**Hand-over after the visit to the growers' contractors**

They spray rice, maize and orchards on plots that tractors can't reach. They want a multirotor spraying drone that two people bring on a pickup and that flies its rows by itself.

**Needs**
- It carries 40 L, 40 kg of liquid, and sprays at least 14 L/min.
- Ready to fly but without liquid it weighs at most 60 kg, as two people lift it.
- It takes off from a farm track: at most 3.5 x 3.5 m over everything that turns. For the road it must go on an open bed of 2.0 x 1.3 m.
- One person makes it ready without tools. No catch on the aircraft may need more than 120 N.
- They fill it from cans, so the filler's rim is at most 900 mm above the ground.
- Lift reaches twice the full weight, for gusts and slopes. One failed motor must not drop it.
- It works close above the crop, also at dusk, and must see the ground and obstacles ahead and behind.
- It lives in spray mist, dust and sun, and is rinsed every evening.

**Battery**
They keep their packs: 52.2 V, 30 Ah, 12.1 kg, 286 mm wide, 138 deep and 305 high. A pack slides in from above. A groove 14.8 mm wide and 6 deep runs down each side, into a pocket at the foot that is 54 wide, 15 deep and 21.5 high. The plug faces down from an overhang, 90 mm behind the pack's middle and 262 above its base. One pack must give five minutes of flight at full load.

**Business**
We expect 30,000 a year. The works cost should stay under 5,000 euros without the pack.

The maker builds outdoor power equipment. It can't process carbon-filled plastics, and has no people for laying up composites by hand.

---

## What 92 kg in the air asks for

I aim at 52 kg ready to fly, so the full aircraft weighs 92 kg, or 902 N. With four arms, each lifts 226 N in hover. I design each arm for 500 N, which gives 2,000 N in all, 2.2 times the weight.

The front rotors' axis lies 763 mm from the hinge, so 500 N bends the hinge with 382 N m. This is the load case for tube, pin and castings.

## Lift, folding and liquid: the layout

| Choice | Taken | Weighed | Why it loses |
|---|---|---|---|
| Lift | Four arms, each with two opposed rotors of 1,372 mm | Eight arms in a ring | Without overlap the axes lie on a radius of 1372 / (2 sin 22.5°) = 1,793 mm: 4.96 m over the tips |
| | | One such rotor an arm | 500 N takes √(500³ / (2 x 1.2 x 1.48)) = 5.9 kW even ideally, against a 4 kW motor; and one stopped motor loses the arm |
| Folding | Arms swing sideways by 119° | Arms hang down | The front hinges are 518 mm above ground, the arms 763 long |
| Tank | Sunk between two rails | Wholly above them | Its plan of 0.145 m² needs 276 mm of height for 40 L; with the neck, the rim passes 900 |
| Spray outlets | Under the rear rotors | A boom from the frame | Two more beams of 0.6 m, which must fold too |

The battery stands behind the tank. Radars look ahead from the nose and back from between the rear legs.

## An arm that folds but doesn't rattle

The arm is a bought carbon tube, 50 x 46 mm. At the end of its root's cuff, 622 mm from the load, the stress is 500 x 622 / 3,480 mm³ = 89 MPa. An aluminium tube of that size weighs 630 g instead of 350.

The hinge pin is 12 mm thick and leans 4°, so that folded front arms pass over the rear ones. Between flange and lug it bends with about 400 MPa, which hardened 42CrMo4, with a yield of about 900 MPa, bears.

An over-centre latch draws the arm onto a stop. It presses with 1.5 kN at 62.7 mm from the pin: 94 N m. Seen along the arm, the front rotors' thrust leans 5.5° to the pin and turns the arm toward folding with 500 x sin 5.5° x 0.763 = 37 N m; the rear rotors' thrust presses the arm onto its stop. A seat screw sets the closing force to 90 N and takes up wear.

## Spraying through a turning motor

Anything that hangs from the arm's outer end must cross the lower rotor. I make the motor shafts hollow, with a bore of 21 mm. A still stem of 19 mm hangs through each lower rear motor, centred by a thin bearing in the shaft's end. It carries hose and lead to a valve and a spinning disc.

## Every drive against its load

| Drive | Needs | Has |
|---|---|---|
| Rotor, 8 | 113 N in hover, about 8 N m | 10 N m rated, 18 at peak |
| Spray disc, 2 | 7 L/min: 0.117 kg/s x 1,466 rad/s x 0.034² = 0.198 N m | 0.24 N m |
| Pump, 2 | 7 L/min | 12 L/min |
| Camera tilt | 45 g at 20 mm: 0.009 N m | 0.05 N m |

The rotors are direct-drive outrunners on two 6805 bearings, 43 mm apart. All eight use the same base, bell, shaft and clamp, which the cost aim asks for.

## Blades without carbon

Laid-up blades are ruled out by labour, carbon-filled ones by the maker's limits. I mould them in glass-filled nylon, which also serves the cost. The shank must be thick for stiffness, so its underside is cored to a 3.6 mm skin on diagonal ribs. Each blade swings on a steel post between washers, and a clamp plate ties the two posts. Four moulds cover both hands and both levels.

## What 30,000 a year makes of the pieces

| Pieces | Material | Process, and what it asks |
|---|---|---|
| End frames, arm roots, motor mounts, bases, bells, clamps, latches, leg sockets, controller cases | Aluminium A380 | Die-cast with draft; only seats, thrust faces and holes are machined |
| Side rails, crossbars | Aluminium 6063-T6 | Sawn and drilled; one rail serves both sides |
| Leg loops | Aluminium 6061-T6 | Bent soft, then aged |
| Hinge pins | 42CrMo4 | Headed, hardened, ground |
| Blade posts; motor shafts; lance stems | Stainless 304 | Headed; turned; sawn and ground |
| Blades, brackets, guides, cradles, lance shells | PA6-GF30 | Moulded, cored where thick |
| Nose, tail, cable ducts | ASA, for sun | Moulded, 2.4 mm shells for nose and tail |
| Motor guards, tank cap | PP | Moulded; both guard halves are alike |
| Tank | HDPE | Blown in one piece with its threaded neck |
| Hinge shims, latch hooks, discs | Acetal | Moulded |
| Boots, washers | EPDM | Moulded; cut from sheet |
| Circuit boards | FR4 | Reflow- and wave-soldered, then potted or varnished |

Motor kits, arm tubes, bearings, pumps, valves, flow meter, load cells, radars, cameras and antennas are bought.

## Power and liquid across the hinges

The battery socket is soldered into a power board in the tail. Each controller gets its own pair of AWG10 wires; those to the front run inside the rails. The rotors' feeds have no fuses of their own, since a blown one would stop a rotor in the air. Each controller limits its own current instead.

Arm harnesses leave the shell through a duct and a rubber boot, cross beside the hinge pin and enter the tube. The rear arms' tubes also take the spray hose.

## Building and servicing it

1. Bolt rails, end frames and landing gear together.
2. Bond each tube into its root, then thread harness and hose; add controllers and motors.
3. Pin the arms, fit the latches and set their seat screws.
4. Fit boards, then close tail and nose.
5. Lower the tank onto three load cells. Their cones centre it, and two cross screws hold it.
6. Fit blades and spray heads, then slide in the battery.

To change an arm, its harness is unplugged in the shell and the plugs are taken off, since they are fitted only after the cable is threaded. Then its hose, if it has one, is undone at a union and its pin is drawn. The tank lifts out upward.

## Check against the brief

| Target | Verdict |
|---|---|
| 40 L, 40 kg | Not shown: I estimate 42.2 L to the rim, only a twentieth over, so the volume must be taken from the model, and the tank made higher if it falls short. With 10 mm less height at the tank's widest line it would be 0.14 m² x 10 mm = 1.4 L less, or 40.8 L; 40 L would then be brim-full and could slop over whoever fills it |
| 14 L/min | To be tested: discs and pumps suffice, but the losses in hoses of 7 mm bore are open |
| 60 kg | Not shown: 52 kg is my aim; wires and hoses may add two or three, the stronger blades and hinges more. The pieces' masses must be added up, and pieces lightened if they pass 60 |
| 3.5 x 3.5 m | Met: about 2.85 x 3.1 m over the blade tips |
| Bed of 2.0 x 1.3 m | Met: about 1.6 m long and under 1.1 m wide with arms and blades folded |
| One person, no tools, 120 N | Met for the arm latches, which are set to 90 N; tank cap, arm cradles and battery hook are to be tested |
| Filler at 900 mm | Met: 812 mm |
| Twice the weight | Missed: the drives give 2.2 times, but blades and hinges bear that with hardly any margin, and the battery socket for ten seconds only; see below |
| One failed motor | To be tested: the arm's other rotor gives 250 N at its peak, for seconds, against 226 needed until it has landed. So the flight controller runs one rotor each on this arm and the opposite one, turning against each other, at 113 x 10 / 8 = 141 N, gives the other two arms 310 each and lands at once. That makes 2 x 141 + 2 x 310 = 902 N, the full weight; the 11 N m a motor on those two arms, over the rated 10, needs a test |
| Battery fit | Met: the guides' tongues, 14 mm wide, reach 5.5 mm into the grooves of 14.8 x 6, and the socket meets the plug 90 mm behind the pack's middle and 262 above its base |
| Five minutes | To be tested: 30 Ah / 240 A = 7.5 minutes, with the hover current estimated |
| Seeing at dusk | To be tested: two radars, cameras and lamps are fitted |
| Mist, dust, sun, rinsing | To be tested: controllers are potted and main boards varnished, but the motors are open for cooling; the shells are of ASA, but nylon blades and HDPE tank need sun-stabilised grades and a weathering test |
| 30,000 a year | Not shown: moulded, cast and cut pieces without lay-up serve it, but motor bases, bells and shafts are each needed 8 x 30,000 = 240,000 times a year; cycle times and the number of tools must be worked out |
| 5,000 euros | Not costed; served by moulded blades, common motor pieces and one guard half. The works cost must be summed before release |

Weak spots, of which the first two are open, the third rests on a flight-control rule still to be tested and on what the packs can deliver, and the last is accepted:
- **Blades.** At peak speed I estimate 109 MPa beside the eye, against 110 for damp nylon. They need a spin test, also for flutter. A torn-off blade can kill, so the section there must double, to about 55 MPa; posts, weight and the necks of the rear lances, 5 mm under the clamps, follow.
- **Hinge castings.** I estimate 146 MPa at the pin's bore under 500 N, against a yield of 160. They need a proof test. A broken one drops the aircraft, so the metal round the pin must double, to about 73 MPa, and the pin's 400 MPa, the harness's room and the fold's clearance be checked again.
- **Peak current.** Eight controllers at 77 A draw 616 A. The socket bears 400 A, and 700 only for ten seconds. The flight controller therefore brings the sum under 400 A within that time, so twice the weight is lifted no longer than that. What the contractors' packs can deliver must still be asked.
- **Tools.** The arms' lean and rise make all four roots different, so they need four dies.

The model that follows doesn't have the stronger blades and hinges yet. I release it for flight only when they and both flight-control rules have passed their tests.

design.py (build123d, millimetres) builds the pieces and their assembly, and ends with product, the parts list, where each made piece names the folder of its shop programs. Its other words: bodies: what moves as one, the first standing still; joins: how the copies of a body hold; joints: a tree, each at 0 in the pose drawn; stops: copies that meet at the end of a range; order: each copy with the way it comes from, and how far; show: about six seconds of the product at work; slings: cloth or cord fast to two bodies; limbs: a latch, tab or flap that bends as part of its piece; carries: the load of its use; yearly: how many are made in a year; spec: the ratings, loads, sizes and flows of such a product; drives: what moves each axis; tools: tool points with their payload; balances: it walks, flies, swims or balances; harnesses: wires and cables with their ends, holds and runs, cut to length. Part 1 of 5:

FILE: design.py
"""Coaxial crop-spraying multirotor: four folding arms, eight rotors, a 40 L tank and two disc atomizers."""

import math
from collections import defaultdict, namedtuple
from functools import cache

from build123d import *


X, Y, Z = Vector(1, 0, 0), Vector(0, 1, 0), Vector(0, 0, 1)
CUT, KEEP = Mode.SUBTRACT, Mode.INTERSECT
BOTH, ON_BASE = (1, -1), (Align.CENTER, Align.CENTER, Align.MIN)
DRAFT = 1
CLEAR = {3: 3.4, 4: 4.5, 5: 5.5, 6: 6.6}  # ISO 273, medium
THREAD_PITCH = {3: 0.5, 4: 0.7, 5: 0.8, 6: 1, 10: 1.5}  # ISO 261, coarse
PILOT, PASS = 2.8, 3.9  # for tapping screws of 3.5

# Centre frame. It slopes nose down when the aircraft stands.
FRAME_Z, FRAME_SLOPE = 577, 11.5
RAIL_W, RAIL_H, RAIL_WALL, RAIL_OUT = 31.75, 53.975, 2, 190
RAIL_Y, RAIL_IN = RAIL_OUT - RAIL_W / 2, RAIL_OUT - RAIL_W
RAIL_PAST, RAIL_BOLT_Y = 26, 182
# Each rail bolt clamps the frame's flanges on a spacer that is pressed through the rail; the rail itself has play between them
SPACER_D, SPACER_L, RAIL_BOLT_HOLE, RAIL_FORK = 11, 54.5, 6.2, 27.3
RIVET_NUT_D, RIVET_NUT_L = 6, 12  # closed and round-ended, so that no screw stands bare among the rail's cables
HINGE_Y, FORK, FLANGE, FLANGE_BACK, WEB_X, WEB = 219, 27, 32, -42, 44, 4
FORK_TOP, FORK_FROM_Y, FORK_EDGE = 35.5, 201, 17
SHELL_SCREW = (22, 75)
SOCKET_SCREW = (22, 38)

# An end of the frame: its hinge, the arm's swing from the centre line, its rise over the hinge, its length, the motors' roll
# about it, the fold, the latch lever's swing, the two rail bolts, the cradle of the folded arm and the length of the board's posts.
End = namedtuple("End", "name sign hinge_x swing rise length roll fold lever bolts cradle_x posts")
FRONT = End("Front", 1, 295, 57.5, 6.5, 733, -5.5, 119, 30, (-34, -6), -127, 35)
REAR = End("Rear", -1, -278, 54.2, -11.4, 705, 11.5, 119, 30.8, (-34, 17), 140, 12)
CORNER_POSTS = [(y * 100, z * 16) for y in BOTH for z in BOTH]
BOARD_POSTS = {FRONT: [*CORNER_POSTS, (30, 0), (-30, 0)], REAR: CORNER_POSTS}  # the front board carries the modules, and has posts between them
PIN_LEAN = 4  # toward the latch: it lifts the folded lances over the skids, and the front arms over the rear ones

# Hinge and latch: u runs out along the arm from the hinge pin, v across it toward the latch.
PIN_D, SHIM_T, ARM_V, ARM_U, STOP_V, STOP_SHIM, ROOT_U = 12, 2, 20, 35, 48, 0.8, 46
LUG_R, LUG_GAP, LUG_PLAY = 17, 15.8, 0.1  # round the pin each lug is 9.2 thick and 11 wide
SENSOR_AT, MAGNET_AT, MAGNET_D, MAGNET_L, SENSOR_SCREW = (13, STOP_V, 18), (13, 39.5, 20.4), 4, 3, -4
LINK_AT, LEVER_AT, NOSE_AT, NOSE_R, CHEEK_R = (40, 59), (96, 61.5), (79, 62.7), 3, 5.5
LINK_SWING, LINK_HALF, LEVER_HALF, EAR_Z, SEAT_U = 55, 20, 15, 20.5, 70
WEB_AT, WEB_SLOPE = (62, 73.2), 7.7  # the underside of the link's web, which stops the shut lever
HOOK_AT, HOOK_HALF_Z, HOOK_SCREW_U, HOOK_PRESS, KEEPER_AT = (152, 65.5), 5.5, 141, 9, (159, 52.5)  # the hook's root, and the edge of the band's lip
BOOT_U, BOOT_L, BOOT_HOLE, LOOM_D = 17, 42, 25, 15

# Arm, measured along its tube.
TUBE_D, TUBE_BORE, TUBE_FROM, TUBE_PAST, BOND = 50, 46, 21, 58, 0.1
SLEEVE_D, SLEEVE_STEP, CUFF_D, SLEEVE_TO, BAND_FROM, BAND_L = 58, 67, 55.5, 111, 111.3, 40
ROOT_BOND, TUBE_PIN_X, TUBE_PIN_D, TUBE_PIN_ANGLE = 0.4, 42, 5, 35  # bonded 90 deep, and pinned twice from below
CANT = 4.5
TUBE_PLUG_X, TUBE_PLUG_D, TUBE_PLUG_T, TUBE_PLUG_HOLES = -218, TUBE_BORE + 0.8, 5, [((0, -10), LOOM_D), ((0, 10), 11)]

# Motor pod, measured from the arm's axis along the rotor shafts.
MOUNT_D, MOUNT_Z, MOUNT_SEAT, SPIGOT_D, SPIGOT_Z, MOUNT_BOLT_X = 82, 48, 17.5, 76, 36, 50
SHAFT_D, SHAFT_BORE, SHAFT_Z, SHAFT_HEAD_Z, SHAFT_TOP = 25, 21, 40.5, 120, 126.5
NUT_COLLAR, NUT_H = 4.5, 10.5  # the collar brings the hexagon out of the bearing's bore
GUIDE_BORE, GUIDE_D, GUIDE_W = 19.05, 25.4, 3.97  # the lance stem's bearing ER1634
BEARING_D, BEARING_W, BEARING_Z = 37, 7, (52, 95)  # 6805
STATOR_D, STATOR_H, STATOR_Z, TOWER_D = 100, 33, 68, 46
LEAD_R, LEAD_ANGLE, LEAD_Z = 45.5, 110, 57.5  # where the stator's leads leave it
RING_D, RING_BORE, RING_Z, BELL_Z, BELL_D, HUB_D = 113, 107, 66, 108, 134, 46
PIVOT_R, POST_D, EYE_D, PAD_Z, CLAMP_Z, CLAMP_T = 39, 14, 28, 117, 134, 4
POST_FOOT, POST_HEAD, POST_TIP_D = 110, (17, 2), 8  # the tips fit reamed holes in the clamp, which ties the posts against the blades' pull of 3 kN
POST_Z = CLAMP_Z + CLAMP_T - 0.3
RUBBER_T, SQUEEZE, PTFE_T, EYE_H = 2, 0.3, 1, 11.6
BLADE_Z, ROTOR_D, BLADE_SWING = (PAD_Z + CLAMP_Z) / 2, 1372, (-113.4, 110.2)
GUARD_WALL, GUARD_SCREW = 2.2, (-52, 44)
GUARD_WINDOW = [(-1, -31.5), (43, -28), (43, 28), (-1, 31.5)]
GUARD_ROWS = [(22, 72, 104, 32), (46, 70, 88, 42), (71, 61.5, 64, 56)]  # height, radius, length and radius of the nose
FIN_PITCH, SADDLE_D, SADDLE_PEG = 5.3, TUBE_D - 0.04, (30, 5)  # each saddle has a peg in the tube's wall
ESC_X, ESC_L, ESC_H, ESC_Y, ESC_DEEP, ESC_FINS, ESC_SCREW = -121, 90, 52, 29, 19.8, 29.5, (-21.5, 9)
ESC_BOARD, ESC_BOARD_Z, ESC_NOTCH, ESC_POSTS = (83, 45), 16.5, (6.5, 19), [(ESC_SCREW[0], 0), (35, 17.5), (35, -17.5)]
CAN_X, CAN_PITCH, CAN_D, CAN_H = -32.7, (11.2, 13.5), 10.5, 12.6  # the ten capacitors of the DC link
CANS = [(CAN_X + k * CAN_PITCH[0], s * (10.6 if k == 1 else CAN_PITCH[1])) for k in range(4) for s in (1, 0, -1) if s or k in (0, 3)]
INLET_X, WIRE_HOLE = CAN_X + 2 * CAN_PITCH[0], 3.2
ESC_INLET, ESC_OUTLET = [(INLET_X - 2, s * 3.4) for s in BOTH], [(33, k * 8.7) for k in (1, 0, -1)]
BRIDGE_X, BRIDGE, PAD_T, PAD_GAP, POT_Z = 17.8, (22, 40), 1, 0.8, 11.4  # the transistors' heat goes through a pad into a pedestal of the case
BOARD_T, MAIN_BOARD_T, POWER_BOARD_T = 1.6, 2.4, 3.2

# Blade rows: distance from the pivot, chord, leading edge, pitch angle, thickness, and the crank of the shank away from the motor.
BLADE_ROWS = [(8, 25, 12.5, 0, 10.6, 0), (30, 30, 15, 4, 11.4, 1), (65, 44, 19, 12, 11.4, 9), (115, 68, 26, 18, 9.8, 20), (200, 86, 31, 17, 6.1, 24),
              (280, 83, 30, 14, 6.1, 24), (390, 71, 26, 11, 6, 24), (520, 57, 21, 9, 4.9, 24), (ROTOR_D / 2 - PIVOT_R, 43, 16, 8, 3, 24)]
# The shank is too thick to mould solid. Its underside is cored to a skin on a grid of ribs at 45 degrees, which keeps it stiff in twist
SHANK_SKIN, SHANK_RIB, SHANK_COLUMNS, SHANK_PINS = 3.6, 2.8, 4, [(14.4, s * 6.9) for s in BOTH]
SHANK_CORED = [(13.4, 10.4, -10.4), (30, 12.6, -12.8), (65, 16.2, -21.5), (115, 21.8, -29), (200, 19, -14)]  # distance from the pivot, and the two edges of the grid
# Along the chord: place, and fullness outboard and at the root. The thin tail keeps the mass forward, and the full root is stiff in twist.
BLADE_CONE, AEROFOIL = 1.6, [(0, 0, 0), (0.03, 0.56, 0.5), (0.12, 0.92, 0.86), (0.3, 1, 1), (0.55, 0.78, 0.98), (0.8, 0.34, 0.72), (1, 0, 0)]

# Spray lance, in the pod's frame.
STEM_D, STEM_BORE, STEM_TO, PLATE_T, PLATE_SCREW_R = 19, 16.05, -186, 4.76, 34.5
LANCE_HALF, LANCE_WALL, NECK_R, LANCE_PEG, LANCE_PEG_Z = 18, 2.2, 14, 6, -168
LANCE_SIDE = [(18, -194), (-17, -190), (-75, -282), (-75, -318), (-26, -318), (18, -248)]
LANCE_SCREWS = [(-14, -214), (-60, -283), (-30, -300)]
DISC_X, DISC_Z, DISC_D, HOUSING_Z, HOUSING_D = -58, -380, 68, -318, 50
VALVE_AT = (0, -246)

# Landing gear: the corners of one loop in side view, from the rear socket to the front one.
LEG_D, LEG_WALL, LEG_BEND, LEG_SPLAY, SKID_Y, SHOE_D = 28.575, 1.5, 63, 5.3, 221, 34
SKID_Z, SHOE_TURN = SHOE_D / 2, 35  # the shoes' lugs lean inboard, clear of the folded atomizers
LEG_PATH = [(-268, 599), (-438, 170), (-452, SKID_Z), (-319, SKID_Z), (-208, 97), (112, 97), (209, SKID_Z), (325, SKID_Z), (357, 150), (303, 483)]
SOCKET_L, SOCKET_SEAT, SOCKET_PAD, SOCKET_D, SOCKET_DRAFT, LEG_BOLTS = 72, 24, 9.3, 38, 0.7, (38, 60)
SHOE_X, BAR_D, BAR_Z = {FRONT: 254, REAR: -362}, 19.05, {FRONT: 279, REAR: 243}
TEE_SCREWS, TEE_BAR_SCREW, BAR_GAP = [(22, 27), (22, -25)], 50, 17
RADAR_D, RADAR_DROP, RADAR_Y, RADAR_SCREW_R = 112, 76, (-64, 92), 47

# Nose and tail, in the frame of their end.
SHELL_WALL, COVER_R, TAIL_R, SEAM_Z, NOSE_TOP, COVER_X, NOSE_FLOOR, ARCH_Z = 2.4, 12, 18, 34, 94, 175, -52, -30
# Sections of the upper nose: x, half width at the seam, height of the side wall, the shoulder's upper corner, and the radii of its two edges.
NOSE_ROWS = [(-92, 190.5, 47, 163, 77, 12, 20), (-38, 191, 49, 160, 80, 16, 26), (16, 187, 53, 155, 84, 20, 32), (70, 175.6, 60, 148, 88, 22, 34),
             (124, 162.8, 68, 139, 91.5, 20, 26), (178, 150, 75.5, 129.5, 93.8, COVER_R, COVER_R)]
LAMP_AT, LAMP_WAY, LAMP_PITCH, LAMP_T = (211.4, 106, 64), (0.94, 0.32, -0.12), 33, 4.8
RADAR_AT, RADAR_LEAN, CAMERA_AT = (70, 0, 112), -8.5, (158, 65, 108)
HOOD_HALF, HOOD_SCREWS = 88, [(x, y * half) for x, half in ((2, 72), (120, 81)) for y in BOTH]
# The hood's skirt: its reach from the radar's axis at every 30 degrees from the nose, and for each section its height, lean and share of that reach.
SKIRT_R, SKIRT_REACH, SKIRT_ROWS = 61.5, (97, 103, 89, 81, 79, 77, 76), [(91, 0, 1.3), (95.5, -1, 0.8), (100.5, -3.4, 0.42), (106, -6, 0.16), (RADAR_AT[2], RADAR_LEAN, 0)]
RTK_AT, ROD_AT, TAIL_TOP, DIP_Z, TAIL_FLOOR, TAIL_X, TAIL_SCREW = (42, 149, 75), (102, 108), 69, 51, -72, 145, (116, 28)
NOTCH, SOCKET_HALF, SOCKET_TOP, SEAL_T = (49, 46), 57, 46, 3.5
DUCT_L, DUCT_HALF, DUCT_H, DUCT_SCREW = 62, 26, 36, (30, 17)
FRONT_BOARD, POWER_BOARD = (240, 84), (240, 92)
BUS_Z, BUS_BARS, BUS_SLOT = 39, [(-x * 30, z * 2.8) for z in (-1, 1) for x in BOTH], (52.2, 2.2)
MODULES, MODULE_SCREWS = {"Radio module": -60, "Avionics module": 0, "Spray module": 60}, [(-20, 33), (20, -33)]

# Tank, pumps and battery, as the aircraft stands.
TANK_WALL, TANK_R, FILLER_AT, FILLER_D, GASKET_BORE, CAP_D = 3, 12, (53, 116, 812), 100, 89.5, 122
# A four-start buttress thread is blown with the neck. The cap's lugs sit in the middle of its starts, with 1 of travel to spare each way; heights from the neck's rim
CAP_LEAD, CAP_TURN, CAP_SKIRT, CAP_BORE, CAP_LUG, CAP_LUG_Z = 20, 45, -18, 107, 20, -11.75
NECK_THREAD = [(-1.5, -11.4), (3, -10.2), (3, -8.8), (-1.5, -5.8)]  # out from the neck, and up
GASKET_D, GASKET_T, CAP_SEAT, CAP_TOP = 100.5, 3, 2.6, 10  # the gasket, of 40 Shore, is stretched by 2% over a spigot of the cap
PUMP_AT, PUMP_Y, SUMP_X, TANK_BACK, RECESS_X = (-49, 254), (34, 143), -12, -59, -22
BATTERY_X, BATTERY, BATTERY_Z, GUIDE_Z = -195, (138, 286, 305), 435, (452, 685)
CELL_X, GUIDE_SCREW = -80, 16
FOOT, FOOT_H, FOOT_T, FOOT_SCREW_Z, STUD_D, STUD_TAPER = (32, 18), 15, 3.5, -9.5, 7, 12

Bore = namedtuple("Bore", "at along d depth tap ream", defaults=(0, False))  # tap: the length of its thread


def sin(angle):
    return math.sin(math.radians(angle))


def cos(angle):
    return math.cos(math.radians(angle))


def tan(angle):
    return math.tan(math.radians(angle))


def spot(frame, *point):
    """A point of a frame, seen from outside it."""
    return (frame * Pos(*point)).position


def heading(frame, way):
    return (spot(frame, Vector(way)) - frame.position).normalized()


def facing(at, way):
    return Plane(at, z_dir=way).location


# ---------------------------------------------------------------- features

def outline(points, r=0):
    """A polygon with round corners; a third number gives a corner a radius of its own."""
    if sum(a[0] * b[1] - a[1] * b[0] for a, b in zip(points, [*points[1:], points[0]])) < 0:
        points = points[::-1]
    with BuildSketch(mode=Mode.PRIVATE) as sketch:
        Polygon(*[p[:2] for p in points], align=None)
        for p in points:
            if radius := (p[2] if len(p) > 2 else r):
                fillet(sketch.vertices().sort_by_distance((*p[:2], 0))[0], radius)
    return sketch.face()


def oblong(x0, x1, y0, y1, r=0):
    return outline([(x0, y0), (x1, y0), (x1, y1), (x0, y1)], r)


def symmetric(half):
    return [*half, *[(p[0], -p[1], *p[2:]) for p in reversed(half)]]


def prism(sketches, z0, z1, plane=Plane.XY, draft=0, mode=Mode.ADD):
    """Extrudes a sketch, or several, from z0 to z1 of a plane; with draft it narrows on the way."""
    way = plane.z_dir * math.copysign(1, z1 - z0)
    faces = [plane.offset(z0) * sketch for sketch in (sketches if isinstance(sketches, list) else [sketches])]
    return extrude([face if face.normal_at().dot(way) > 0 else -face for face in faces], abs(z1 - z0), taper=draft, mode=mode)


def pockets(sketches, z0, z1, r, draft=DRAFT):
    """Cored from z0 up to z1, where their floors are rounded."""
    with BuildPart(mode=Mode.PRIVATE) as cores:
        prism(sketches, z0, z1, draft=draft)
        fillet(cores.edges().group_by(Axis.Z)[-1], r)
    return cores.part


def pierce(points, d, z0, z1):
    add([Solid.make_cylinder(d / 2, z1 - z0, Plane((x, y, z0))) for x, y in points], mode=CUT)


def turned(points, plane=Plane.XY, mode=Mode.ADD):
    """Revolves (radius, height) about a plane's normal."""
    return revolve(plane * (Plane.XZ * outline(points)), Axis(plane.origin, plane.z_dir), mode=mode)


def post(at, way, d, length, draft=0, mode=Mode.ADD):
    plane = Plane(at, z_dir=way)
    solid = Solid.make_cone(d / 2, d / 2 - length * tan(draft), length, plane) if draft else Solid.make_cylinder(d / 2, length, plane)
    return solid if mode is Mode.PRIVATE else add(solid, mode=mode)


def pilot_hole(at, way, depth):
    return post(at, way, PILOT + 0.1, depth, 0.6, CUT)


def ring(bore, d, z0, z1):
    return turned([(bore / 2, z0), (d / 2, z0), (d / 2, z1), (bore / 2, z1)])


def slab(sketch, half, parting, draft=DRAFT, plane=Plane.XY, mode=Mode.ADD):
    """Extrudes a sketch both ways, thickest at y = parting: the draft for a tool that opens along y."""
    thin = half - 70 * tan(draft)
    with BuildPart(mode=Mode.PRIVATE) as solid:
        prism(sketch, -half - 5, half + 5)
        prism(outline(symmetric([(parting - 70, thin), (parting, half), (parting + 70, thin)])), -300, 300, Plane.YZ, mode=KEEP)
    return plane * solid.part if mode is Mode.PRIVATE else add(plane * solid.part, mode=mode)


def drill(bores):
    """Each hole ends in the drill's point; a thread is drawn at its major diameter."""
    tools = []
    for bore in bores:
        r = (bore.d - THREAD_PITCH[bore.d] if bore.tap else bore.d) / 2
        thread = [(bore.d / 2, bore.tap), (r, bore.tap)] if bore.tap else []
        tools.append(turned([(0, -0.5), (bore.d / 2, -0.5), *thread, (r, bore.depth - 0.6 * r), (0, bore.depth)], Plane(bore.at, z_dir=bore.along), Mode.PRIVATE))
    add(tools, mode=CUT)


def hull(facets, r, inset=0, mode=Mode.ADD):
    """The body behind all facets (point, outward normal), its edges rounded; inset moves the whole skin inward."""
    kernel = Solid.make_box(3000, 3000, 3000, Plane((-1500, -1500, -1500)))
    for at, normal in facets:
        kernel = kernel.split(Plane(at, z_dir=normal).offset(-r), Keep.BOTTOM)
    return add(kernel.solid().offset_3d([], r - inset, kind=Kind.ARC), mode=mode)


def paired(*facets):
    return [((x, y * s, z), (a, b * s, c)) for (x, y, z), (a, b, c) in facets for s in BOTH]


# ---------------------------------------------------------------- frames

DECK = Pos(0, 0, FRAME_Z) * Rot(0, FRAME_SLOPE, 0)
LOOP = Plane((0, SKID_Y, SKID_Z), x_dir=X, z_dir=(0, -cos(LEG_SPLAY), -sin(LEG_SPLAY)))  # the left leg loop
LEG_CORNERS = [Vector(x, (z - SKID_Z) / cos(LEG_SPLAY)) for x, z in LEG_PATH]
ALONG_TUBE = Plane(Rot(0, CANT, 0))  # in the pod's frame


def end_frame(end):
    """x points out of that end, from the line between its hinge pins."""
    return DECK * Pos(end.hinge_x, 0, 0) * Rot(0, 0, 90 - 90 * end.sign)


def hinge_frame(end, side):
    """u and v of one hinge in the frame of its end. On the +y side it lies upside down, so that all latches are alike."""
    return Plane((0, side * HINGE_Y, 0), x_dir=(cos(end.swing), side * sin(end.swing), 0), z_dir=-side * Z).location


def pin_frame(side):
    """z runs along the hinge pin, in the hinge's frame."""
    return Rot(side * PIN_LEAN, 0, 0)


def tube_frame(end, side):
    """x runs along the arm tube, in the pin's frame."""
    return Pos(ARM_U, ARM_V, 0) * Rot(0, side * end.rise, 0)


def leg_frame(end, side, z=None):
    """z runs up a leg and y inward, at the frame's underside or at height z; side 1 is the left."""
    top, knee = (LOOP.from_local_coords(p) for p in (LEG_CORNERS[:2] if end is REAR else LEG_CORNERS[:-3:-1]))
    top, knee = (Vector(p.X, p.Y * side, p.Z) for p in (top, knee))
    up, inward = (top - knee).normalized(), Vector(0, LOOP.z_dir.Y * side, LOOP.z_dir.Z)
    level = Plane(DECK).offset(-FLANGE) if z is None else Plane.XY.offset(z)
    at = knee + up * ((level.origin - knee).dot(level.z_dir) / up.dot(level.z_dir))
    return Plane(at, x_dir=inward.cross(up), z_dir=up).location


# ---------------------------------------------------------------- motor pod

MOTOR_SCREW_WAYS = [Vector(cos(a), sin(a)) for a in (45, 135, 225, 315)]
MOTOR_SCREW_Z, MOUNT_COLLARS = (MOUNT_Z + SPIGOT_Z) / 2, ((1, TUBE_PAST), (-1, 46))
MOUNT_BORES = [*[Bore(way * 43 + Z * s * MOTOR_SCREW_Z, -way, CLEAR[4], 9) for way in MOTOR_SCREW_WAYS for s in BOTH],
               *[Bore(Y * s * 44, -s * Y, 20, 16) for s in BOTH],
               Bore(ALONG_TUBE.x_dir * MOUNT_BOLT_X + Y * 30, -Y, CLEAR[5], 63)]
BASE_BORES = [*[Bore(way * SPIGOT_D / 2 + Z * MOTOR_SCREW_Z, -way, 4, 11, 8) for way in MOTOR_SCREW_WAYS],
              *[Bore((0, s * PLATE_SCREW_R, SPIGOT_Z), Z, 3, 9.5, 7) for s in BOTH]]
BELL_BORES = [*[Bore((s * PIVOT_R, 0, PAD_Z), -Z, POST_D, 13, ream=True) for s in BOTH],
              *[Bore((46 * cos(a), 46 * sin(a), 113), -Z, 3, 5) for a in (60, 120, 240, 300)]]
CLAMP_BORES = [Bore((s * PIVOT_R, 0, 0), Z, POST_TIP_D, 8, ream=True) for s in BOTH]
POST_BORES = [Bore(Z * POST_Z, -Z, 5, 21, 17.5)]


def collar_core(side, mode):
    return post((side * 62, 0, -side * 42 * tan(CANT)), -side * X, TUBE_D - 3.2, 37, DRAFT, mode)


def motor_mount_casting():
    """A drum between the two motors, with a collar at each side for the arm tube"""
    r, bore = MOUNT_D / 2, SPIGOT_D / 2 - 0.25
    with BuildPart() as part:
        turned([(0, MOUNT_Z), (r, MOUNT_Z), (r + 0.65, 0), (r, -MOUNT_Z), (0, -MOUNT_Z)])
        for s, reach in MOUNT_COLLARS:
            post(ALONG_TUBE.x_dir * s * 20, ALONG_TUBE.x_dir * s, SLEEVE_D, reach - 20)
            collar_core(s, CUT)
        turned([(0, MOUNT_Z), (bore, MOUNT_Z), (bore - 0.65, 0), (bore, -MOUNT_Z), (0, -MOUNT_Z)], mode=CUT)
    return part.part


def make_motor_mount():
    with BuildPart() as part:
        add(motor_mount_casting())
        for s in BOTH:
            post(Z * s * MOUNT_Z, -s * Z, SPIGOT_D, MOUNT_SEAT, mode=CUT)
        post(ALONG_TUBE.x_dir * -60, ALONG_TUBE.x_dir, TUBE_D + BOND, 120, mode=CUT)
        drill(MOUNT_BORES)
    return part.part


def motor_base_casting():
    """Spigot, flange and bearing tower"""
    with BuildPart() as part:
        turned([(38.3, SPIGOT_Z), (38.6, 47.6), (MOUNT_D / 2, 47.6), (40.8, 51.5), (24.8, 51.5, 1.5), (24.4, 68.4), (23.9, 68.4), (23.3, 102),
                (18.2, 102), (18, 95.4), (17.3, 95.4), (16.9, 77), (17.3, 58.6), (17.9, 58.6), (18.2, 48), (31, 48, 1.5), (31.5, SPIGOT_Z)])
    return part.part


# Turned faces of the base, from the free end toward the chuck. The tower is 0.06 over the stator's bore, but relieved round the upper bearing.
# The seats are N7 for bearings 6805 of clearance C4, 20 to 36 microns, of which the fits take 15.
BASE_SPIGOT = [(SPIGOT_D / 2 - 0.52, SPIGOT_Z), (SPIGOT_D / 2 - 0.02, SPIGOT_Z + 0.5), (SPIGOT_D / 2 - 0.02, MOUNT_Z), (42, MOUNT_Z)]
BASE_TOWER = [(TOWER_D / 2 - 0.55, 102), (TOWER_D / 2 - 0.05, 101), (TOWER_D / 2 - 0.05, 86), (TOWER_D / 2 + 0.03, 84), (TOWER_D / 2 + 0.03, STATOR_Z), (26, STATOR_Z)]
BASE_SEATS = [[(BEARING_D / 2 + 0.5, mouth), (BEARING_D / 2 - 0.01, mouth + way * 0.5), (BEARING_D / 2 - 0.01, floor), (16.5, floor)]
              for mouth, floor, way in ((48, BEARING_Z[0] + BEARING_W, 1), (102, BEARING_Z[1], -1))]


def turn_away(path):
    turned([*path, (path[-1][0], path[0][1])], mode=CUT)


def make_motor_base():
    with BuildPart() as part:
        add(motor_base_casting())
        for path in (BASE_SPIGOT, BASE_TOWER, *BASE_SEATS):
            turn_away(path)
        drill(BASE_BORES)
    return part.part


def motor_bell_casting():
    with BuildPart() as part:
        turned([(12.2, 102), (14.2, 102), (14.3, 103), (17, 103), (17.3, 110, 1.5), (50.2, 110, 1), (50.6, 103), (53.8, 103), (54, BELL_Z - 0.3),
                (BELL_D / 2, BELL_Z - 0.3), (BELL_D / 2 - 0.2, 111.5, 1), (HUB_D / 2 + 0.4, 114, 1), (HUB_D / 2, CLAMP_Z - 0.2), (19, CLAMP_Z - 0.2),
                (18.3, 116.5, 0.8), (15.9, 116.5, 0.8), (15.6, SHAFT_HEAD_Z), (11.9, SHAFT_HEAD_Z)])
        for s in BOTH:
            post((s * PIVOT_R, 0, 111), Z, EYE_D, PAD_Z - 111, 3)
            post((s * PIVOT_R, 0, PAD_Z), -Z, POST_D - 0.8, PAD_Z - POST_FOOT, 2, CUT)
        for angle in range(15, 360, 30):  # fan ribs, and between them the cooling air's way out under the rim
            prism(oblong(16, 52, -1.25, 1.25), 110.5, 107, Plane(Rot(0, 0, angle)), 3)
            prism(oblong(49.3, 62, -5, 5), 102, 109.8, Plane(Rot(0, 0, angle + 15)), 3, CUT)
    return part.part


BELL_SPIGOT = [(RING_BORE / 2 - 0.46, 103), (RING_BORE / 2 + 0.04, 103.8), (RING_BORE / 2 + 0.04, BELL_Z), (BELL_D / 2 + 1, BELL_Z)]
BELL_BORE = [(SHAFT_D / 2 + 0.3, 102), (SHAFT_D / 2, 102.3), (SHAFT_D / 2, SHAFT_HEAD_Z + 1), (11.5, SHAFT_HEAD_Z + 1)]


def make_motor_bell():
    with BuildPart() as part:
        add(motor_bell_casting())
        turn_away(BELL_SPIGOT)
        turn_away(BELL_BORE)
        drill(BELL_BORES)
    return part.part


# From the nut's end: thread M25 x 1, the k5 seat for the bearings, the press seat for the bell and the head.
SHAFT_THREAD_TO = BEARING_Z[0]
SHAFT_SIDE = [(SHAFT_D / 2 - 0.7, SHAFT_Z), (SHAFT_D / 2, SHAFT_Z + 0.7), (SHAFT_D / 2, SHAFT_THREAD_TO + 1), (SHAFT_D / 2 + 0.005, SHAFT_THREAD_TO + 2),
              (SHAFT_D / 2 + 0.005, 103), (SHAFT_D / 2 + 0.025, 104), (SHAFT_D / 2 + 0.025, SHAFT_HEAD_Z), (15, SHAFT_HEAD_Z), (15, SHAFT_TOP)]
SHAFT_SEAT = [(GUIDE_D / 2 + 0.3, SHAFT_TOP), (GUIDE_D / 2 - 0.005, SHAFT_TOP - 0.3), (GUIDE_D / 2 - 0.005, SHAFT_TOP - GUIDE_W), (SHAFT_BORE / 2, SHAFT_TOP - GUIDE_W)]
BEARING_SPACER = (SHAFT_D + 0.2, 28.575, BEARING_Z[1] - BEARING_Z[0] - BEARING_W)  # the nut clamps the inner rings on it


def make_motor_shaft():
    """Hollow, so that a lance can hang still below the turning rotor"""
    with BuildPart() as part:
        turned([(SHAFT_BORE / 2, SHAFT_Z), *SHAFT_SIDE, *SHAFT_SEAT])
    return part.part


# From the head: the press seat in the bell, the blade's journal and the tip in the clamp, each as diameter, start and end.
POST_SEATS = [(POST_D + 0.05, POST_FOOT, PAD_Z), (POST_D - 0.06, PAD_Z, CLAMP_Z), (POST_TIP_D - 0.05, CLAMP_Z, POST_Z)]


def make_blade_post():
    """Pressed through the bell from below, so that its head carries the blade's lift"""
    (head, high), tip = POST_HEAD, POST_SEATS[-1][0] / 2
    side = [(d / 2, z) for d, *heights in POST_SEATS for z in heights][:-1]
    with BuildPart() as part:
        turned([(0, POST_FOOT - high), (head / 2, POST_FOOT - high), (head / 2, POST_FOOT), *side, (tip, POST_Z - 0.5), (tip - 0.5, POST_Z), (0, POST_Z)])
        drill(POST_BORES)
    return part.part


def blade_clamp_casting():
    with BuildPart() as part:
        with BuildSketch(mode=Mode.PRIVATE) as plan:
            Circle(27)
            SlotCenterToCenter(2 * PIVOT_R, EYE_D)
            fillet([v for v in plan.vertices() if 15 < abs(v.X) < 25 and abs(v.Y) > 10], 14)
        prism(plan.face(), 0, CLAMP_T, draft=4)
        post(Z * CLAMP_T, -Z, 22.3, CLAMP_T, 2, CUT)
        for s in BOTH:
            post((s * PIVOT_R, 0, CLAMP_T), -Z, POST_TIP_D - 0.8, CLAMP_T, 2, CUT)
            turned([(6.3, CLAMP_T), (11.2, CLAMP_T), (10.2, CLAMP_T + 2), (6.7, CLAMP_T + 2)], Plane((s * PIVOT_R, 0, 0)))
    return part.part


def make_blade_clamp():
    with BuildPart() as part:
        add(blade_clamp_casting())
        drill(CLAMP_BORES)
    return part.part


def make_hub_cap():
    """A soft plug whose bead snaps under the blade clamp"""
    catch = -CLAMP_T - 0.05
    with BuildPart() as part:
        turned([(0, 5), (19.6, 5, 2), (20, 0), (18.2, 0), (18, 3.2), (11.1, 3.2), (11, catch), (11.6, catch), (11.6, catch - 0.4), (10.7, catch - 2),
                (9.5, catch - 2), (9.3, 3.2), (0, 3.2)])
    return part.part


def blade_row(x):
    """On curves that pass through the given rows without overshooting them."""
    rates = [[(v - u) / (b[0] - a[0]) for u, v in zip(a, b)] for a, b in zip(BLADE_ROWS, BLADE_ROWS[1:])]
    slopes = [rates[0], *([2 * p * q / (p + q) if p * q > 0 else 0 for p, q in zip(a, b)] for a, b in zip(rates, rates[1:])), rates[-1]]
    k = max(k for k, row in enumerate(BLADE_ROWS[:-1]) if row[0] <= x)
    h = BLADE_ROWS[k + 1][0] - BLADE_ROWS[k][0]
    t = (x - BLADE_ROWS[k][0]) / h
    return [(1 + 2 * t) * (1 - t) ** 2 * a + t * (1 - t) ** 2 * h * p + t * t * (3 - 2 * t) * b + t * t * (t - 1) * h * q
            for a, b, p, q in zip(BLADE_ROWS[k], BLADE_ROWS[k + 1], slopes[k], slopes[k + 1])]


def blade_section(x, hand, upper):
    """Its plane, and along the chord: place, camber and half thickness. hand 1 turns anticlockwise."""
    _, chord, lead, pitch, thick, crank = blade_row(x)
    rise = crank if upper else max(x - BLADE_ROWS[1][0], 0) * tan(BLADE_CONE) - crank / 2  # thrust bends both blades upward
    pitch *= 1 if upper else 1.1  # the lower rotor works in the upper one's wash
    plane = Plane((x, 0, rise), x_dir=(0, cos(pitch), hand * sin(pitch)), z_dir=X)
    camber, edge = 0.1 * chord * math.tanh((x - BLADE_ROWS[0][0]) / 80), 0.5 + 2.5 * math.exp(-x / 35)
    section = [(t, outboard + (root - outboard) * math.exp(-(x / 200) ** 2)) for t, outboard, root in AEROFOIL]
    return plane, [(hand * (lead - t * chord), camber * t * (1 - t), full * (thick / 2 - edge * t) + edge * t) for t, full in section]


def blade_sections(hand, upper, count=24):
    root, tip = BLADE_ROWS[0][0], BLADE_ROWS[-1][0]
    return [blade_section(root + (tip - root) * k / count, hand, upper) for k in range(count + 1)]


def cell_floor(x, y, upper):
    """The point that lies one skin under the back of the shank."""
    plane, chord = blade_section(x, 1, upper)
    back = [plane.from_local_coords((along, z + half)) for along, z, half in chord]
    a, b = next((a, b) for a, b in zip(back, back[1:]) if b.Y < y)
    return a + (b - a) * (y - a.Y) / (b.Y - a.Y) - Z * SHANK_SKIN


def shank_cells():
    """The cells between the ribs, seen from below; they grow with the shank's width."""
    nodes, x = [], SHANK_CORED[0][0]
    while x < SHANK_CORED[-1][0]:
        a, b = next((Vector(a), Vector(b)) for a, b in zip(SHANK_CORED, SHANK_CORED[1:]) if x < b[0])
        _, front, back = a + (b - a) * (x - a.X) / (b.X - a.X)
        step = (front - back) / SHANK_COLUMNS
        nodes.append({j: (x, back + j * step) for j in range(SHANK_COLUMNS + 1)})
        x += step
    grid = {(k, j): at for k, row in enumerate(nodes) for j, at in row.items()}
    cells = [[grid[at] for at in ((k - 1, j), (k, j - 1), (k + 1, j), (k, j + 1)) if at in grid] for k, j in grid if k and (k + j) % 2]
    return [Face(outline(cell).outer_wire().offset_2d(-SHANK_RIB / 2)) for cell in cells] + [Face(Wire.make_circle(1.7, Plane(at))) for at in SHANK_PINS]


def shank_pins(upper):
    """What cores the cells; each floor leans with the back above it."""
    pins = []
    for cell in shank_cells():
        x, y, _ = cell.center()
        reach = cell.bounding_box().size.Y / 3
        at, *across = (cell_floor(x + u * reach, y + v * reach, upper) for u, v in ((0, 0), (1, 0), (-1, 0), (0, 1), (0, -1)))
        floor = Plane(at, z_dir=(across[0] - across[1]).cross(across[2] - across[3]))
        pins.append(prism(cell, at.Z - 9 - reach, at.Z + 1 + reach, draft=0.8, mode=Mode.PRIVATE).split(floor, Keep.BOTTOM))
    return pins


@cache
def make_blade(hand, upper):
    if hand < 0:
        return mirror(make_blade(1, upper), Plane.XZ)
    sections = []
    for plane, chord in blade_sections(hand, upper):
        skin = [plane.from_local_coords(p) for p in [(y, z + half) for y, z, half in chord[::-1]] + [(y, z - half) for y, z, half in chord[1:]]]
        steps = [-math.sqrt(t) for t, *_ in AEROFOIL[::-1]] + [math.sqrt(t) for t, *_ in AEROFOIL[1:]]
        sections.append(Face(Wire([Edge.make_spline(skin, parameters=steps), Edge.make_line(skin[-1], skin[0])])))
    with BuildPart() as part:
        loft(sections)
        add(shank_pins(upper), mode=CUT)
        turned([(0, -EYE_H / 2), (EYE_D / 2 - 0.2, -EYE_H / 2), (EYE_D / 2, 0), (EYE_D / 2 - 0.2, EYE_H / 2), (0, EYE_H / 2)], Plane(Rot(0, 0, 180)))
        turned([(0, -6), (POST_D / 2 + 0.2, -6), (POST_D / 2 + 0.1, 0), (POST_D / 2 + 0.2, 6), (0, 6)], mode=CUT)
        for s in BOTH:  # flat and cored under the washers
            post(Z * s * EYE_H / 2, Z * s, EYE_D + 0.2, 2, -30, CUT)
            turned([(9.6, s * 6), (9.7, s * 2.1), (11.7, s * 2.1), (11.8, s * 6)], Plane(Rot(0, 0, 180)), CUT)
        split(bisect_by=Plane.YZ.offset(0.25 - EYE_D / 2))
    return part.part


def make_washer(bore, d, thick):
    with BuildPart() as part:
        ring(bore, d, 0, thick)
    return part.part


@cache
def guard_body(inset):
    """Round at the motors and drawn out to a blunt nose between them, with a snout toward the speed controllers."""
    rows = [(-z, *rest) for z, *rest in GUARD_ROWS[::-1]] + GUARD_ROWS
    with BuildPart() as part:
        for z, r, nose, nose_r in rows:
            centre, lean = nose - nose_r, math.degrees(math.acos((r - nose_r) / (nose - nose_r)))
            r, nose_r = r - inset * 1.1, nose_r - inset * 1.1
            a, b = (r * cos(lean), r * sin(lean)), (centre + nose_r * cos(lean), nose_r * sin(lean))
            with BuildSketch(Plane.XY.offset(z)):
                with BuildLine():
                    ThreePointArc(a, (-r, 0), (a[0], -a[1]))
                    Line((a[0], -a[1]), (b[0], -b[1]))
                    ThreePointArc((b[0], -b[1]), (centre + nose_r, 0), b)
                    Line(b, a)
                make_face()
        loft(ruled=True)
        hull(paired(((-73, 0, 0), (-1, 0.03, 0)), ((0, 52, 0), (-0.1, 1, 0)), ((0, 0, 35), (0, 0.03, 1)), ((0, 0, -35), (0, 0.03, -1)))
             + [((0, 0, 0), X)], 6, inset)
    return part.part


def make_motor_guard():
    """One half; the other is the same piece turned over, so each has one screw well and one boss."""
    x, z = GUARD_SCREW
    with BuildPart() as room:
        add(guard_body(GUARD_WALL))
        for s in BOTH:
            post((x, 0, s * z), Y, 11.6, 70, -DRAFT, CUT)
        # a peg whose shoulder bears on the motor mount
        turned([(8, 37), (9.7, 37), (9.9, 41.5), (11, 41.5), (11.5, 75), (7.4, 75)], Plane.ZX, CUT)
    with BuildPart() as part:
        add(guard_body(0))
        add(room.part, mode=CUT)
        split(bisect_by=Plane.ZX)
        prism(outline(GUARD_WINDOW), -80, -62, Plane.YZ, mode=CUT)
        for height, floor, d in ((z, 3, PASS), (-z, 12, PILOT)):
            post((x, floor, height), Y, 7.6 + floor * 2 * tan(DRAFT), 70, -DRAFT, CUT)
            post((x, 0, height), Y, d + 0.1, floor, 0.6, CUT)
    return part.part


ESC_BORES = [*[Bore((ESC_SCREW[0], s * ESC_H / 2, ESC_SCREW[1]), -s * Y, 3, 9.5, 7.5) for s in BOTH],
             *[Bore((x, y, ESC_BOARD_Z), Z, 3, 8.5, 6) for x, y in ESC_POSTS]]


def case_notches(mode):
    """The way out for the motor leads, and the window for the arm lamp"""
    a = ESC_L / 2
    return prism([oblong(a - 5, a + 5, -17, 17), oblong(-a - 5, -a + 5, -6, 6)], 0, POT_Z - 0.3, draft=3, mode=mode)


def controller_case_casting():
    """A finned tray; z runs from its rim, beside the arm tube, outward."""
    a, b = ESC_L / 2, ESC_H / 2
    with BuildPart() as part:
        prism(oblong(-a, a, -b + 0.1, b - 0.1, 3), 0, ESC_DEEP + 2.5, draft=DRAFT)
        prism(oblong(-a + 2, a - 2, -b + 2.1, b - 2.1, 2), 0, ESC_DEEP, draft=1.5, mode=CUT)
        prism(Pos(BRIDGE_X, 0) * oblong(-BRIDGE[0] / 2, BRIDGE[0] / 2, -BRIDGE[1] / 2, BRIDGE[1] / 2, 1), ESC_DEEP, ESC_BOARD_Z + PAD_GAP, draft=3)
        for k in range(-8, 9):
            prism(oblong(k * FIN_PITCH - 1.1, k * FIN_PITCH + 1.1, -b + 1, b - 1), ESC_DEEP + 2.5, ESC_FINS, draft=2.5)
        for s in BOTH:
            prism(oblong(ESC_SCREW[0] - 4, ESC_SCREW[0] + 4, s * (b - 6.5), s * (b - 1)), ESC_DEEP + 1, 3, draft=1.5)
            prism(oblong(ESC_SCREW[0] - 4, ESC_SCREW[0] + 4, s * (b - 1), s * b), 0, 13)
        for x, y in ESC_POSTS:
            turned([(0, ESC_BOARD_Z), (3.3, ESC_BOARD_Z), (3.6, ESC_DEEP + 1), (5, ESC_DEEP + 1), (4.8, ESC_BOARD_Z + 10), (0, ESC_BOARD_Z + 10)], Plane((x, y, 0)))
        case_notches(CUT)
    return part.part


def make_controller_case():
    with BuildPart() as part:
        add(controller_case_casting())
        drill(ESC_BORES)
    return part.part


ESC_OUTLINE = symmetric([(ESC_BOARD[0] / 2, ESC_BOARD[1] / 2), (ESC_SCREW[0] + ESC_NOTCH[0], ESC_BOARD[1] / 2), (ESC_SCREW[0] + 4.5, ESC_NOTCH[1]),
                         (ESC_SCREW[0] - 4.5, ESC_NOTCH[1]), (ESC_SCREW[0] - ESC_NOTCH[0], ESC_BOARD[1] / 2), (-ESC_BOARD[0] / 2, ESC_BOARD[1] / 2)])


def make_controller_board():
    with BuildPart() as part:
        prism(outline(ESC_OUTLINE), 0, BOARD_T)
        pierce(ESC_POSTS, 3.2, 0, BOARD_T)
        pierce(ESC_INLET + ESC_OUTLET, WIRE_HOLE, 0, BOARD_T)
    return part.part


def make_potting():
    """Poured round both sides of the wired board, and behind a dam over the capacitors
    It is drawn clear of the wires and the parts that it embeds"""
    a, b, top = ESC_L / 2, ESC_H / 2, ESC_BOARD_Z - BOARD_T
    length, width = (side / 2 - 1.2 for side in ESC_BOARD)
    with BuildPart() as part:
        prism(oblong(-a + 2.01, a - 2.01, -b + 2.11, b - 2.11, 2), 0, ESC_DEEP, draft=1.5)
        split(bisect_by=Plane.XY.offset(top - CAN_H - 1.5))
        prism([oblong(BRIDGE_X - 10.5, a, -b, b), oblong(INLET_X - 9, INLET_X + 5, -7.5, 7.5, 3)], 0, POT_Z, mode=CUT)
        prism([oblong(ESC_OUTLET[0][0] - 4, a - 4, -12, 12, 2.5), oblong(INLET_X - 6, INLET_X + 5, -6.8, 6.8, 3)], POT_Z, top, mode=CUT)
        prism(outline(ESC_OUTLINE), top, ESC_BOARD_Z, mode=CUT)
        prism(oblong(-length, length, -width, width), top - 2.5, ESC_DEEP, mode=CUT)
        prism([oblong(ESC_SCREW[0] - 4, ESC_SCREW[0] + 4, s * (b - 6.5), s * b) for s in BOTH], 3, ESC_DEEP, mode=CUT)
        prism([Pos(at) * oblong(-CAN_D / 2, CAN_D / 2, -CAN_D / 2, CAN_D / 2) for at in CANS], top - CAN_H, top, mode=CUT)
    return part.part


def make_lamp_lens():
    with BuildPart() as part:
        prism(oblong(-14, 14, -25, 25, 3), 0, 12, draft=3)
        fillet(part.edges().group_by(Axis.Z)[-1], 2)
        prism([oblong(-10, 10, y - 0.7, y + 0.7) for y in range(-18, 19, 9)], 12, 12.8, draft=20)
        prism(oblong(-12, 12, -23, 23, 1.5), 0, 10, draft=3, mode=CUT)
    return part.part

def make_controller_bracket():
    """A saddle on the tube with a slotted lid for each case; the cases' screws draw the upper and the lower one onto the tube."""
    x0, x1, lid = -ESC_L / 2 - 10, ESC_L / 2, ESC_H / 2
    r = SADDLE_D / 2
    with BuildPart() as part:
        prism(outline([(y, z) for z, y in symmetric([(lid + 2.5, 48.9), (lid, 49), (lid, 28.5), (8, 27.5)])]), x0, x1, Plane.YZ)
        for s in BOTH:
            with BuildPart(mode=Mode.PRIVATE) as valley:
                prism(outline([(0, 40), (s * 26.2, 40), (s * 25.4, 12), (0, 12)]), x0 - 1, x1 + 1, Plane.YZ)
                post(X * (x0 - 2), X, 2 * r + 5, ESC_L + 14, mode=CUT)
            add(valley.part, mode=CUT)
            post((ESC_SCREW[0], s * (ESC_Y + ESC_SCREW[1]), lid), Z, CLEAR[3], 3, mode=CUT)
            for x in (17, 26, 35):
                prism(oblong(x - 2.5, x + 2.5, s * 31, s * 45, 2.4), lid - 1, lid + 3, mode=CUT)
        post(X * x0, X, 2 * r, x1 - x0, mode=CUT)
        post((SADDLE_PEG[0], 0, r + 1), -Z, SADDLE_PEG[1], 3, 3)
        prism(oblong(x0, x1, -60, 60), 8, lid + 3, draft=DRAFT, mode=KEEP)
    return part.part


# ---------------------------------------------------------------- centre frame, hinges and latches

RAIL_ENDS = (REAR.hinge_x - RAIL_PAST, FRONT.hinge_x + RAIL_PAST)
GUIDE_X = BATTERY_X / cos(FRAME_SLOPE)
CRADLE_SCREW, CELL_SCREWS = 6.5, (24, 36)
# Every hole in the top wall has its twin in the bottom one, and the side walls' holes lie at mid-height, so that one rail serves on both sides.
RAIL_BORES = [*[Bore((end.hinge_x + end.sign * x, RAIL_BOLT_Y - RAIL_Y, FORK), -Z, SPACER_D - 0.03, 59, ream=True) for end in (FRONT, REAR) for x in end.bolts],
              *[Bore((end.cradle_x + s * CRADLE_SCREW, RAIL_W / 2, 0), -Y, RIVET_NUT_D, 5) for end in (FRONT, REAR) for s in BOTH],
              *[Bore((GUIDE_X + s * GUIDE_SCREW, -RAIL_W / 2, 0), Y, RIVET_NUT_D, 5) for s in BOTH],
              *[Bore((CELL_X + x, 0, s * FORK), -s * Z, RIVET_NUT_D, 5) for x in CELL_SCREWS for s in BOTH],
              *[Bore((CELL_X, 0, s * FORK), -s * Z, 10, 6) for s in BOTH]]


def make_side_rail():
    with BuildPart() as part:
        with BuildSketch(Plane.YZ.offset(RAIL_ENDS[0])):
            RectangleRounded(RAIL_W, RAIL_H, 3)
            RectangleRounded(RAIL_W - 2 * RAIL_WALL, RAIL_H - 2 * RAIL_WALL, 3 - RAIL_WALL, mode=CUT)
        extrude(amount=RAIL_ENDS[1] - RAIL_ENDS[0])
        drill(RAIL_BORES)
    return part.part


FRAME_DRAFT, MILLED_TO, MILLED_FROM_Y = 0.6, RAIL_PAST + 1, 140


def at_hinge(end, u, v, *r):
    """A corner of the end frame's plan, given from the hinge pin."""
    p = spot(hinge_frame(end, 1), u, v, 0)
    return (p.X, p.Y, *r)


def flange_top(x):
    """Height of the end frame's cast face."""
    return FLANGE + (MILLED_TO - x) * tan(FRAME_DRAFT)


def web_line(end, depth):
    """The web's plan, at a depth under its outer face."""
    v = STOP_V + WEB - depth
    return [at_hinge(end, (WEB_X - depth - v * sin(end.swing)) / cos(end.swing), v), at_hinge(end, 120, v)]


def channel(plan, half, mode=Mode.ADD):
    """A plan extruded both ways, thinning toward +x; half is its height where the milled faces end."""
    with BuildPart(mode=Mode.PRIVATE) as solid:
        prism(outline(plan), -40, 40)
        prism(outline(symmetric([(x, half + (MILLED_TO - x) * tan(FRAME_DRAFT)) for x in (-150, 200)])), -400, 400, Plane.XZ, mode=KEEP)
    return solid.part if mode is Mode.PRIVATE else add(solid.part, mode=mode)


def end_frame_plan(end):
    return [at_hinge(end, 44, -FORK_EDGE - 3, 14), at_hinge(end, -FORK_EDGE, -FORK_EDGE - 3, 6), (FLANGE_BACK, RAIL_OUT), (FLANGE_BACK, RAIL_IN - 2), (2, 146, 6)]


# Half of what the mill takes, seen along x: the room between the flanges, and what lies over one flange.
FORK_ROOM = [(MILLED_FROM_Y, RAIL_FORK, 11), (RAIL_OUT + 2, RAIL_FORK), (FORK_FROM_Y, FORK), (285, FORK)]
FLANGE_FACE = [(FORK_FROM_Y, FLANGE, 11), (FORK_FROM_Y + 5, FORK_TOP), (285, FORK_TOP)]
FORK_TRIM = [(60, -FORK_EDGE), (-14, -FORK_EDGE), (-60, -FORK_EDGE - 13), (-60, -44), (60, -44)]  # the fork's edge leans with the pin


@cache
def end_frame_casting(end):
    """A ribbed channel whose flanges run out into the two hinge forks."""
    x, y = at_hinge(end, *LINK_AT)
    ear = [at_hinge(end, 24, STOP_V + 2), (x + 8, y - 7.5, 7), (x + 8, y + 7, 7), at_hinge(end, 43, STOP_V + 2)]
    with BuildPart() as ears:
        channel(ear, FLANGE - 3.5)
        prism(oblong(0, 300, -EAR_Z - 0.3, EAR_Z + 0.3), x + 8, WEB_X, Plane.YZ, FRAME_DRAFT, CUT)
        mirror(about=Plane.XZ)
    with BuildPart() as part:
        channel(symmetric([web_line(end, 0)[0], at_hinge(end, 44, STOP_V + WEB), *end_frame_plan(end)]), FORK_TOP)
        for s in BOTH:
            face = Plane((MILLED_TO, 0, s * FLANGE), x_dir=(1, 0, -s * tan(FRAME_DRAFT)), z_dir=(tan(FRAME_DRAFT), 0, s))
            prism(oblong(-100, 100, 2 - FORK_FROM_Y, FORK_FROM_Y - 2), 0, 5, face, mode=CUT)
            prism(outline(FORK_TRIM), -50, 50, Plane(hinge_frame(end, s) * pin_frame(s)), mode=CUT)
        channel(symmetric([*web_line(end, WEB), (-100, 300)]), FORK - 1, CUT)
        prism([oblong(rib - 2, rib + 2, -30, 30) for rib in range(-100, 101, 50)], WEB_X - 1, 10, Plane.YZ, 1.5)
        for at in BOARD_POSTS[end]:
            post((WEB_X - 1, *at), -X, 9, 14, 2)
        add(ears.part)
        prism([oblong(s * 126, s * 180, -20, 20, 8) for s in BOTH], WEB_X + 1, WEB_X - WEB - 1, Plane.YZ, 3, CUT)  # cable windows
    return part.part


def end_frame_bores(end):
    bores = [Bore((WEB_X, y, z), -X, 4, 12.5, 9.5) for y, z in BOARD_POSTS[end]]
    for s in BOTH:
        hinge, (x, y) = hinge_frame(end, s), at_hinge(end, *LINK_AT)
        pin = hinge * pin_frame(s)
        bores += [Bore(spot(pin, 0, 0, -s * FORK_TOP / cos(PIN_LEAN)), heading(pin, Z * s), PIN_D, 2 * FORK_TOP + 6, ream=True), Bore((x, s * y, FLANGE - 3), -Z, 5.1, 61),
                  Bore(spot(hinge, BOOT_U, STOP_V + WEB, 0), heading(hinge, -Y), BOOT_HOLE, 13),
                  Bore(spot(hinge, SENSOR_AT[0] + SENSOR_SCREW, STOP_V + WEB, -s * SENSOR_AT[2]), heading(hinge, -Y), CLEAR[3], 6),
                  Bore((SOCKET_SCREW[0], s * SOCKET_SCREW[1], FLANGE + 0.2), -Z, 4, 11, 8)]
        bores += [Bore((x, s * RAIL_BOLT_Y, FLANGE), -Z, RAIL_BOLT_HOLE, 67) for x in end.bolts]
        bores += [Bore((SHELL_SCREW[0], s * SHELL_SCREW[1], up * (FLANGE + 0.2)), -up * Z, 4, 11, 8) for up in BOTH]
    return bores


def make_end_frame(end):
    with BuildPart() as part:
        add(end_frame_casting(end))
        for s in BOTH:
            prism(outline(symmetric([(s * y, *rest) for y, *rest in FORK_ROOM])), -60, MILLED_TO, Plane.YZ, mode=CUT)
            over = symmetric([(s * z, y, *r) for y, z, *r in (*FLANGE_FACE, (FLANGE_FACE[-1][0], 50))])
            prism(outline([(y, z, *r) for z, y, *r in over]), -60, MILLED_TO, Plane.YZ, mode=CUT)
        drill(end_frame_bores(end))
    return part.part


SHIM_HALF, SHIM_EDGE = (FORK_TOP - FORK) / 2, -FORK_EDGE / cos(PIN_LEAN) - 0.02
SHIM_SLOT = [(SHIM_EDGE + SHIM_HALF * tan(PIN_LEAN), -SHIM_HALF), *symmetric([(60, -SHIM_HALF - 0.7)]), (SHIM_EDGE - SHIM_HALF * tan(PIN_LEAN), SHIM_HALF)]


def make_hinge_shim():
    """Straddles a flange of the fork, whose edge clocks it; its outer faces stand square to the pin. The origin is where the pin crosses the flange"""
    half, edge, pin, high = SHIM_HALF, SHIM_EDGE, Plane(pin_frame(1)), SHIM_HALF / cos(PIN_LEAN) + SHIM_T
    with BuildPart() as part:
        for s in BOTH:
            prism(outline([(-12, edge - 2.2), (12, edge - 2.2), (12, 12, 11.5), (-12, 12, 11.5)]), 0, s * 9, draft=DRAFT)
        prism(oblong(-30, 30, -30, 30), -high, high, pin, mode=KEEP)
        prism(outline(SHIM_SLOT), -14, 14, Plane.YZ, mode=CUT)
        for s in BOTH:
            post(Y * -s * (half + SHIM_T / 2) * tan(PIN_LEAN), s * Z, PIN_D + 0.5, 9, mode=CUT)
    return part.part


ROOT_FACE_U, SEAT_HALF, ROOT_MOUTH, LUG_FACE = ROOT_U + 4.2, 4.7, 33, FORK / cos(PIN_LEAN) - SHIM_T - LUG_PLAY
ROOT_PANEL_V, ROOT_EDGE_V = -9, -12  # the ribbed panel lies between the lugs, whose edges run on to the flange without a notch
LUG_FILLET, SLEEVE_FILLET = 3, 2.5
ROOT_POCKETS = [[(1.1, 15), (12.4, 15), (1.1, 27.2)], [(16, 14.4), (16, 28.9), (2.6, 28.9)],  # half of the star of ribs, as height and u
                [(16, 31.1), (16, 45.7), (13.2, 45.7), (2.3, 31.1)], [(1.1, 45.7), (10.4, 45.7), (1.1, 33.2)]]
ROOT_FLANGE = [((0, ROOT_EDGE_V - 1, 0), -Y),
               *[facet for k in BOTH for facet in (((ROOT_U, 0, 0), (-1, 0.015 * k, 0)), ((ROOT_FACE_U, ARM_V, 0), (1, 0.015 * k, 0)))],
               *[facet for k in BOTH for s in BOTH for facet in (((ROOT_U, 0, s * FORK_TOP), (-0.19 * k, 0.04 * k, s)), ((0, ARM_V + k * 33, s * 28), (0, k, s)))]]


def seat_boss(side):
    """Where the latch's seat screw enters the arm root, in the pin's frame."""
    return spot(pin_frame(side).inverse(), SEAT_U, NOSE_AT[1], 0)


def root_mouth(mode):
    return post(X * (TUBE_FROM + 1), -X, ROOT_MOUTH, 15, DRAFT, mode)
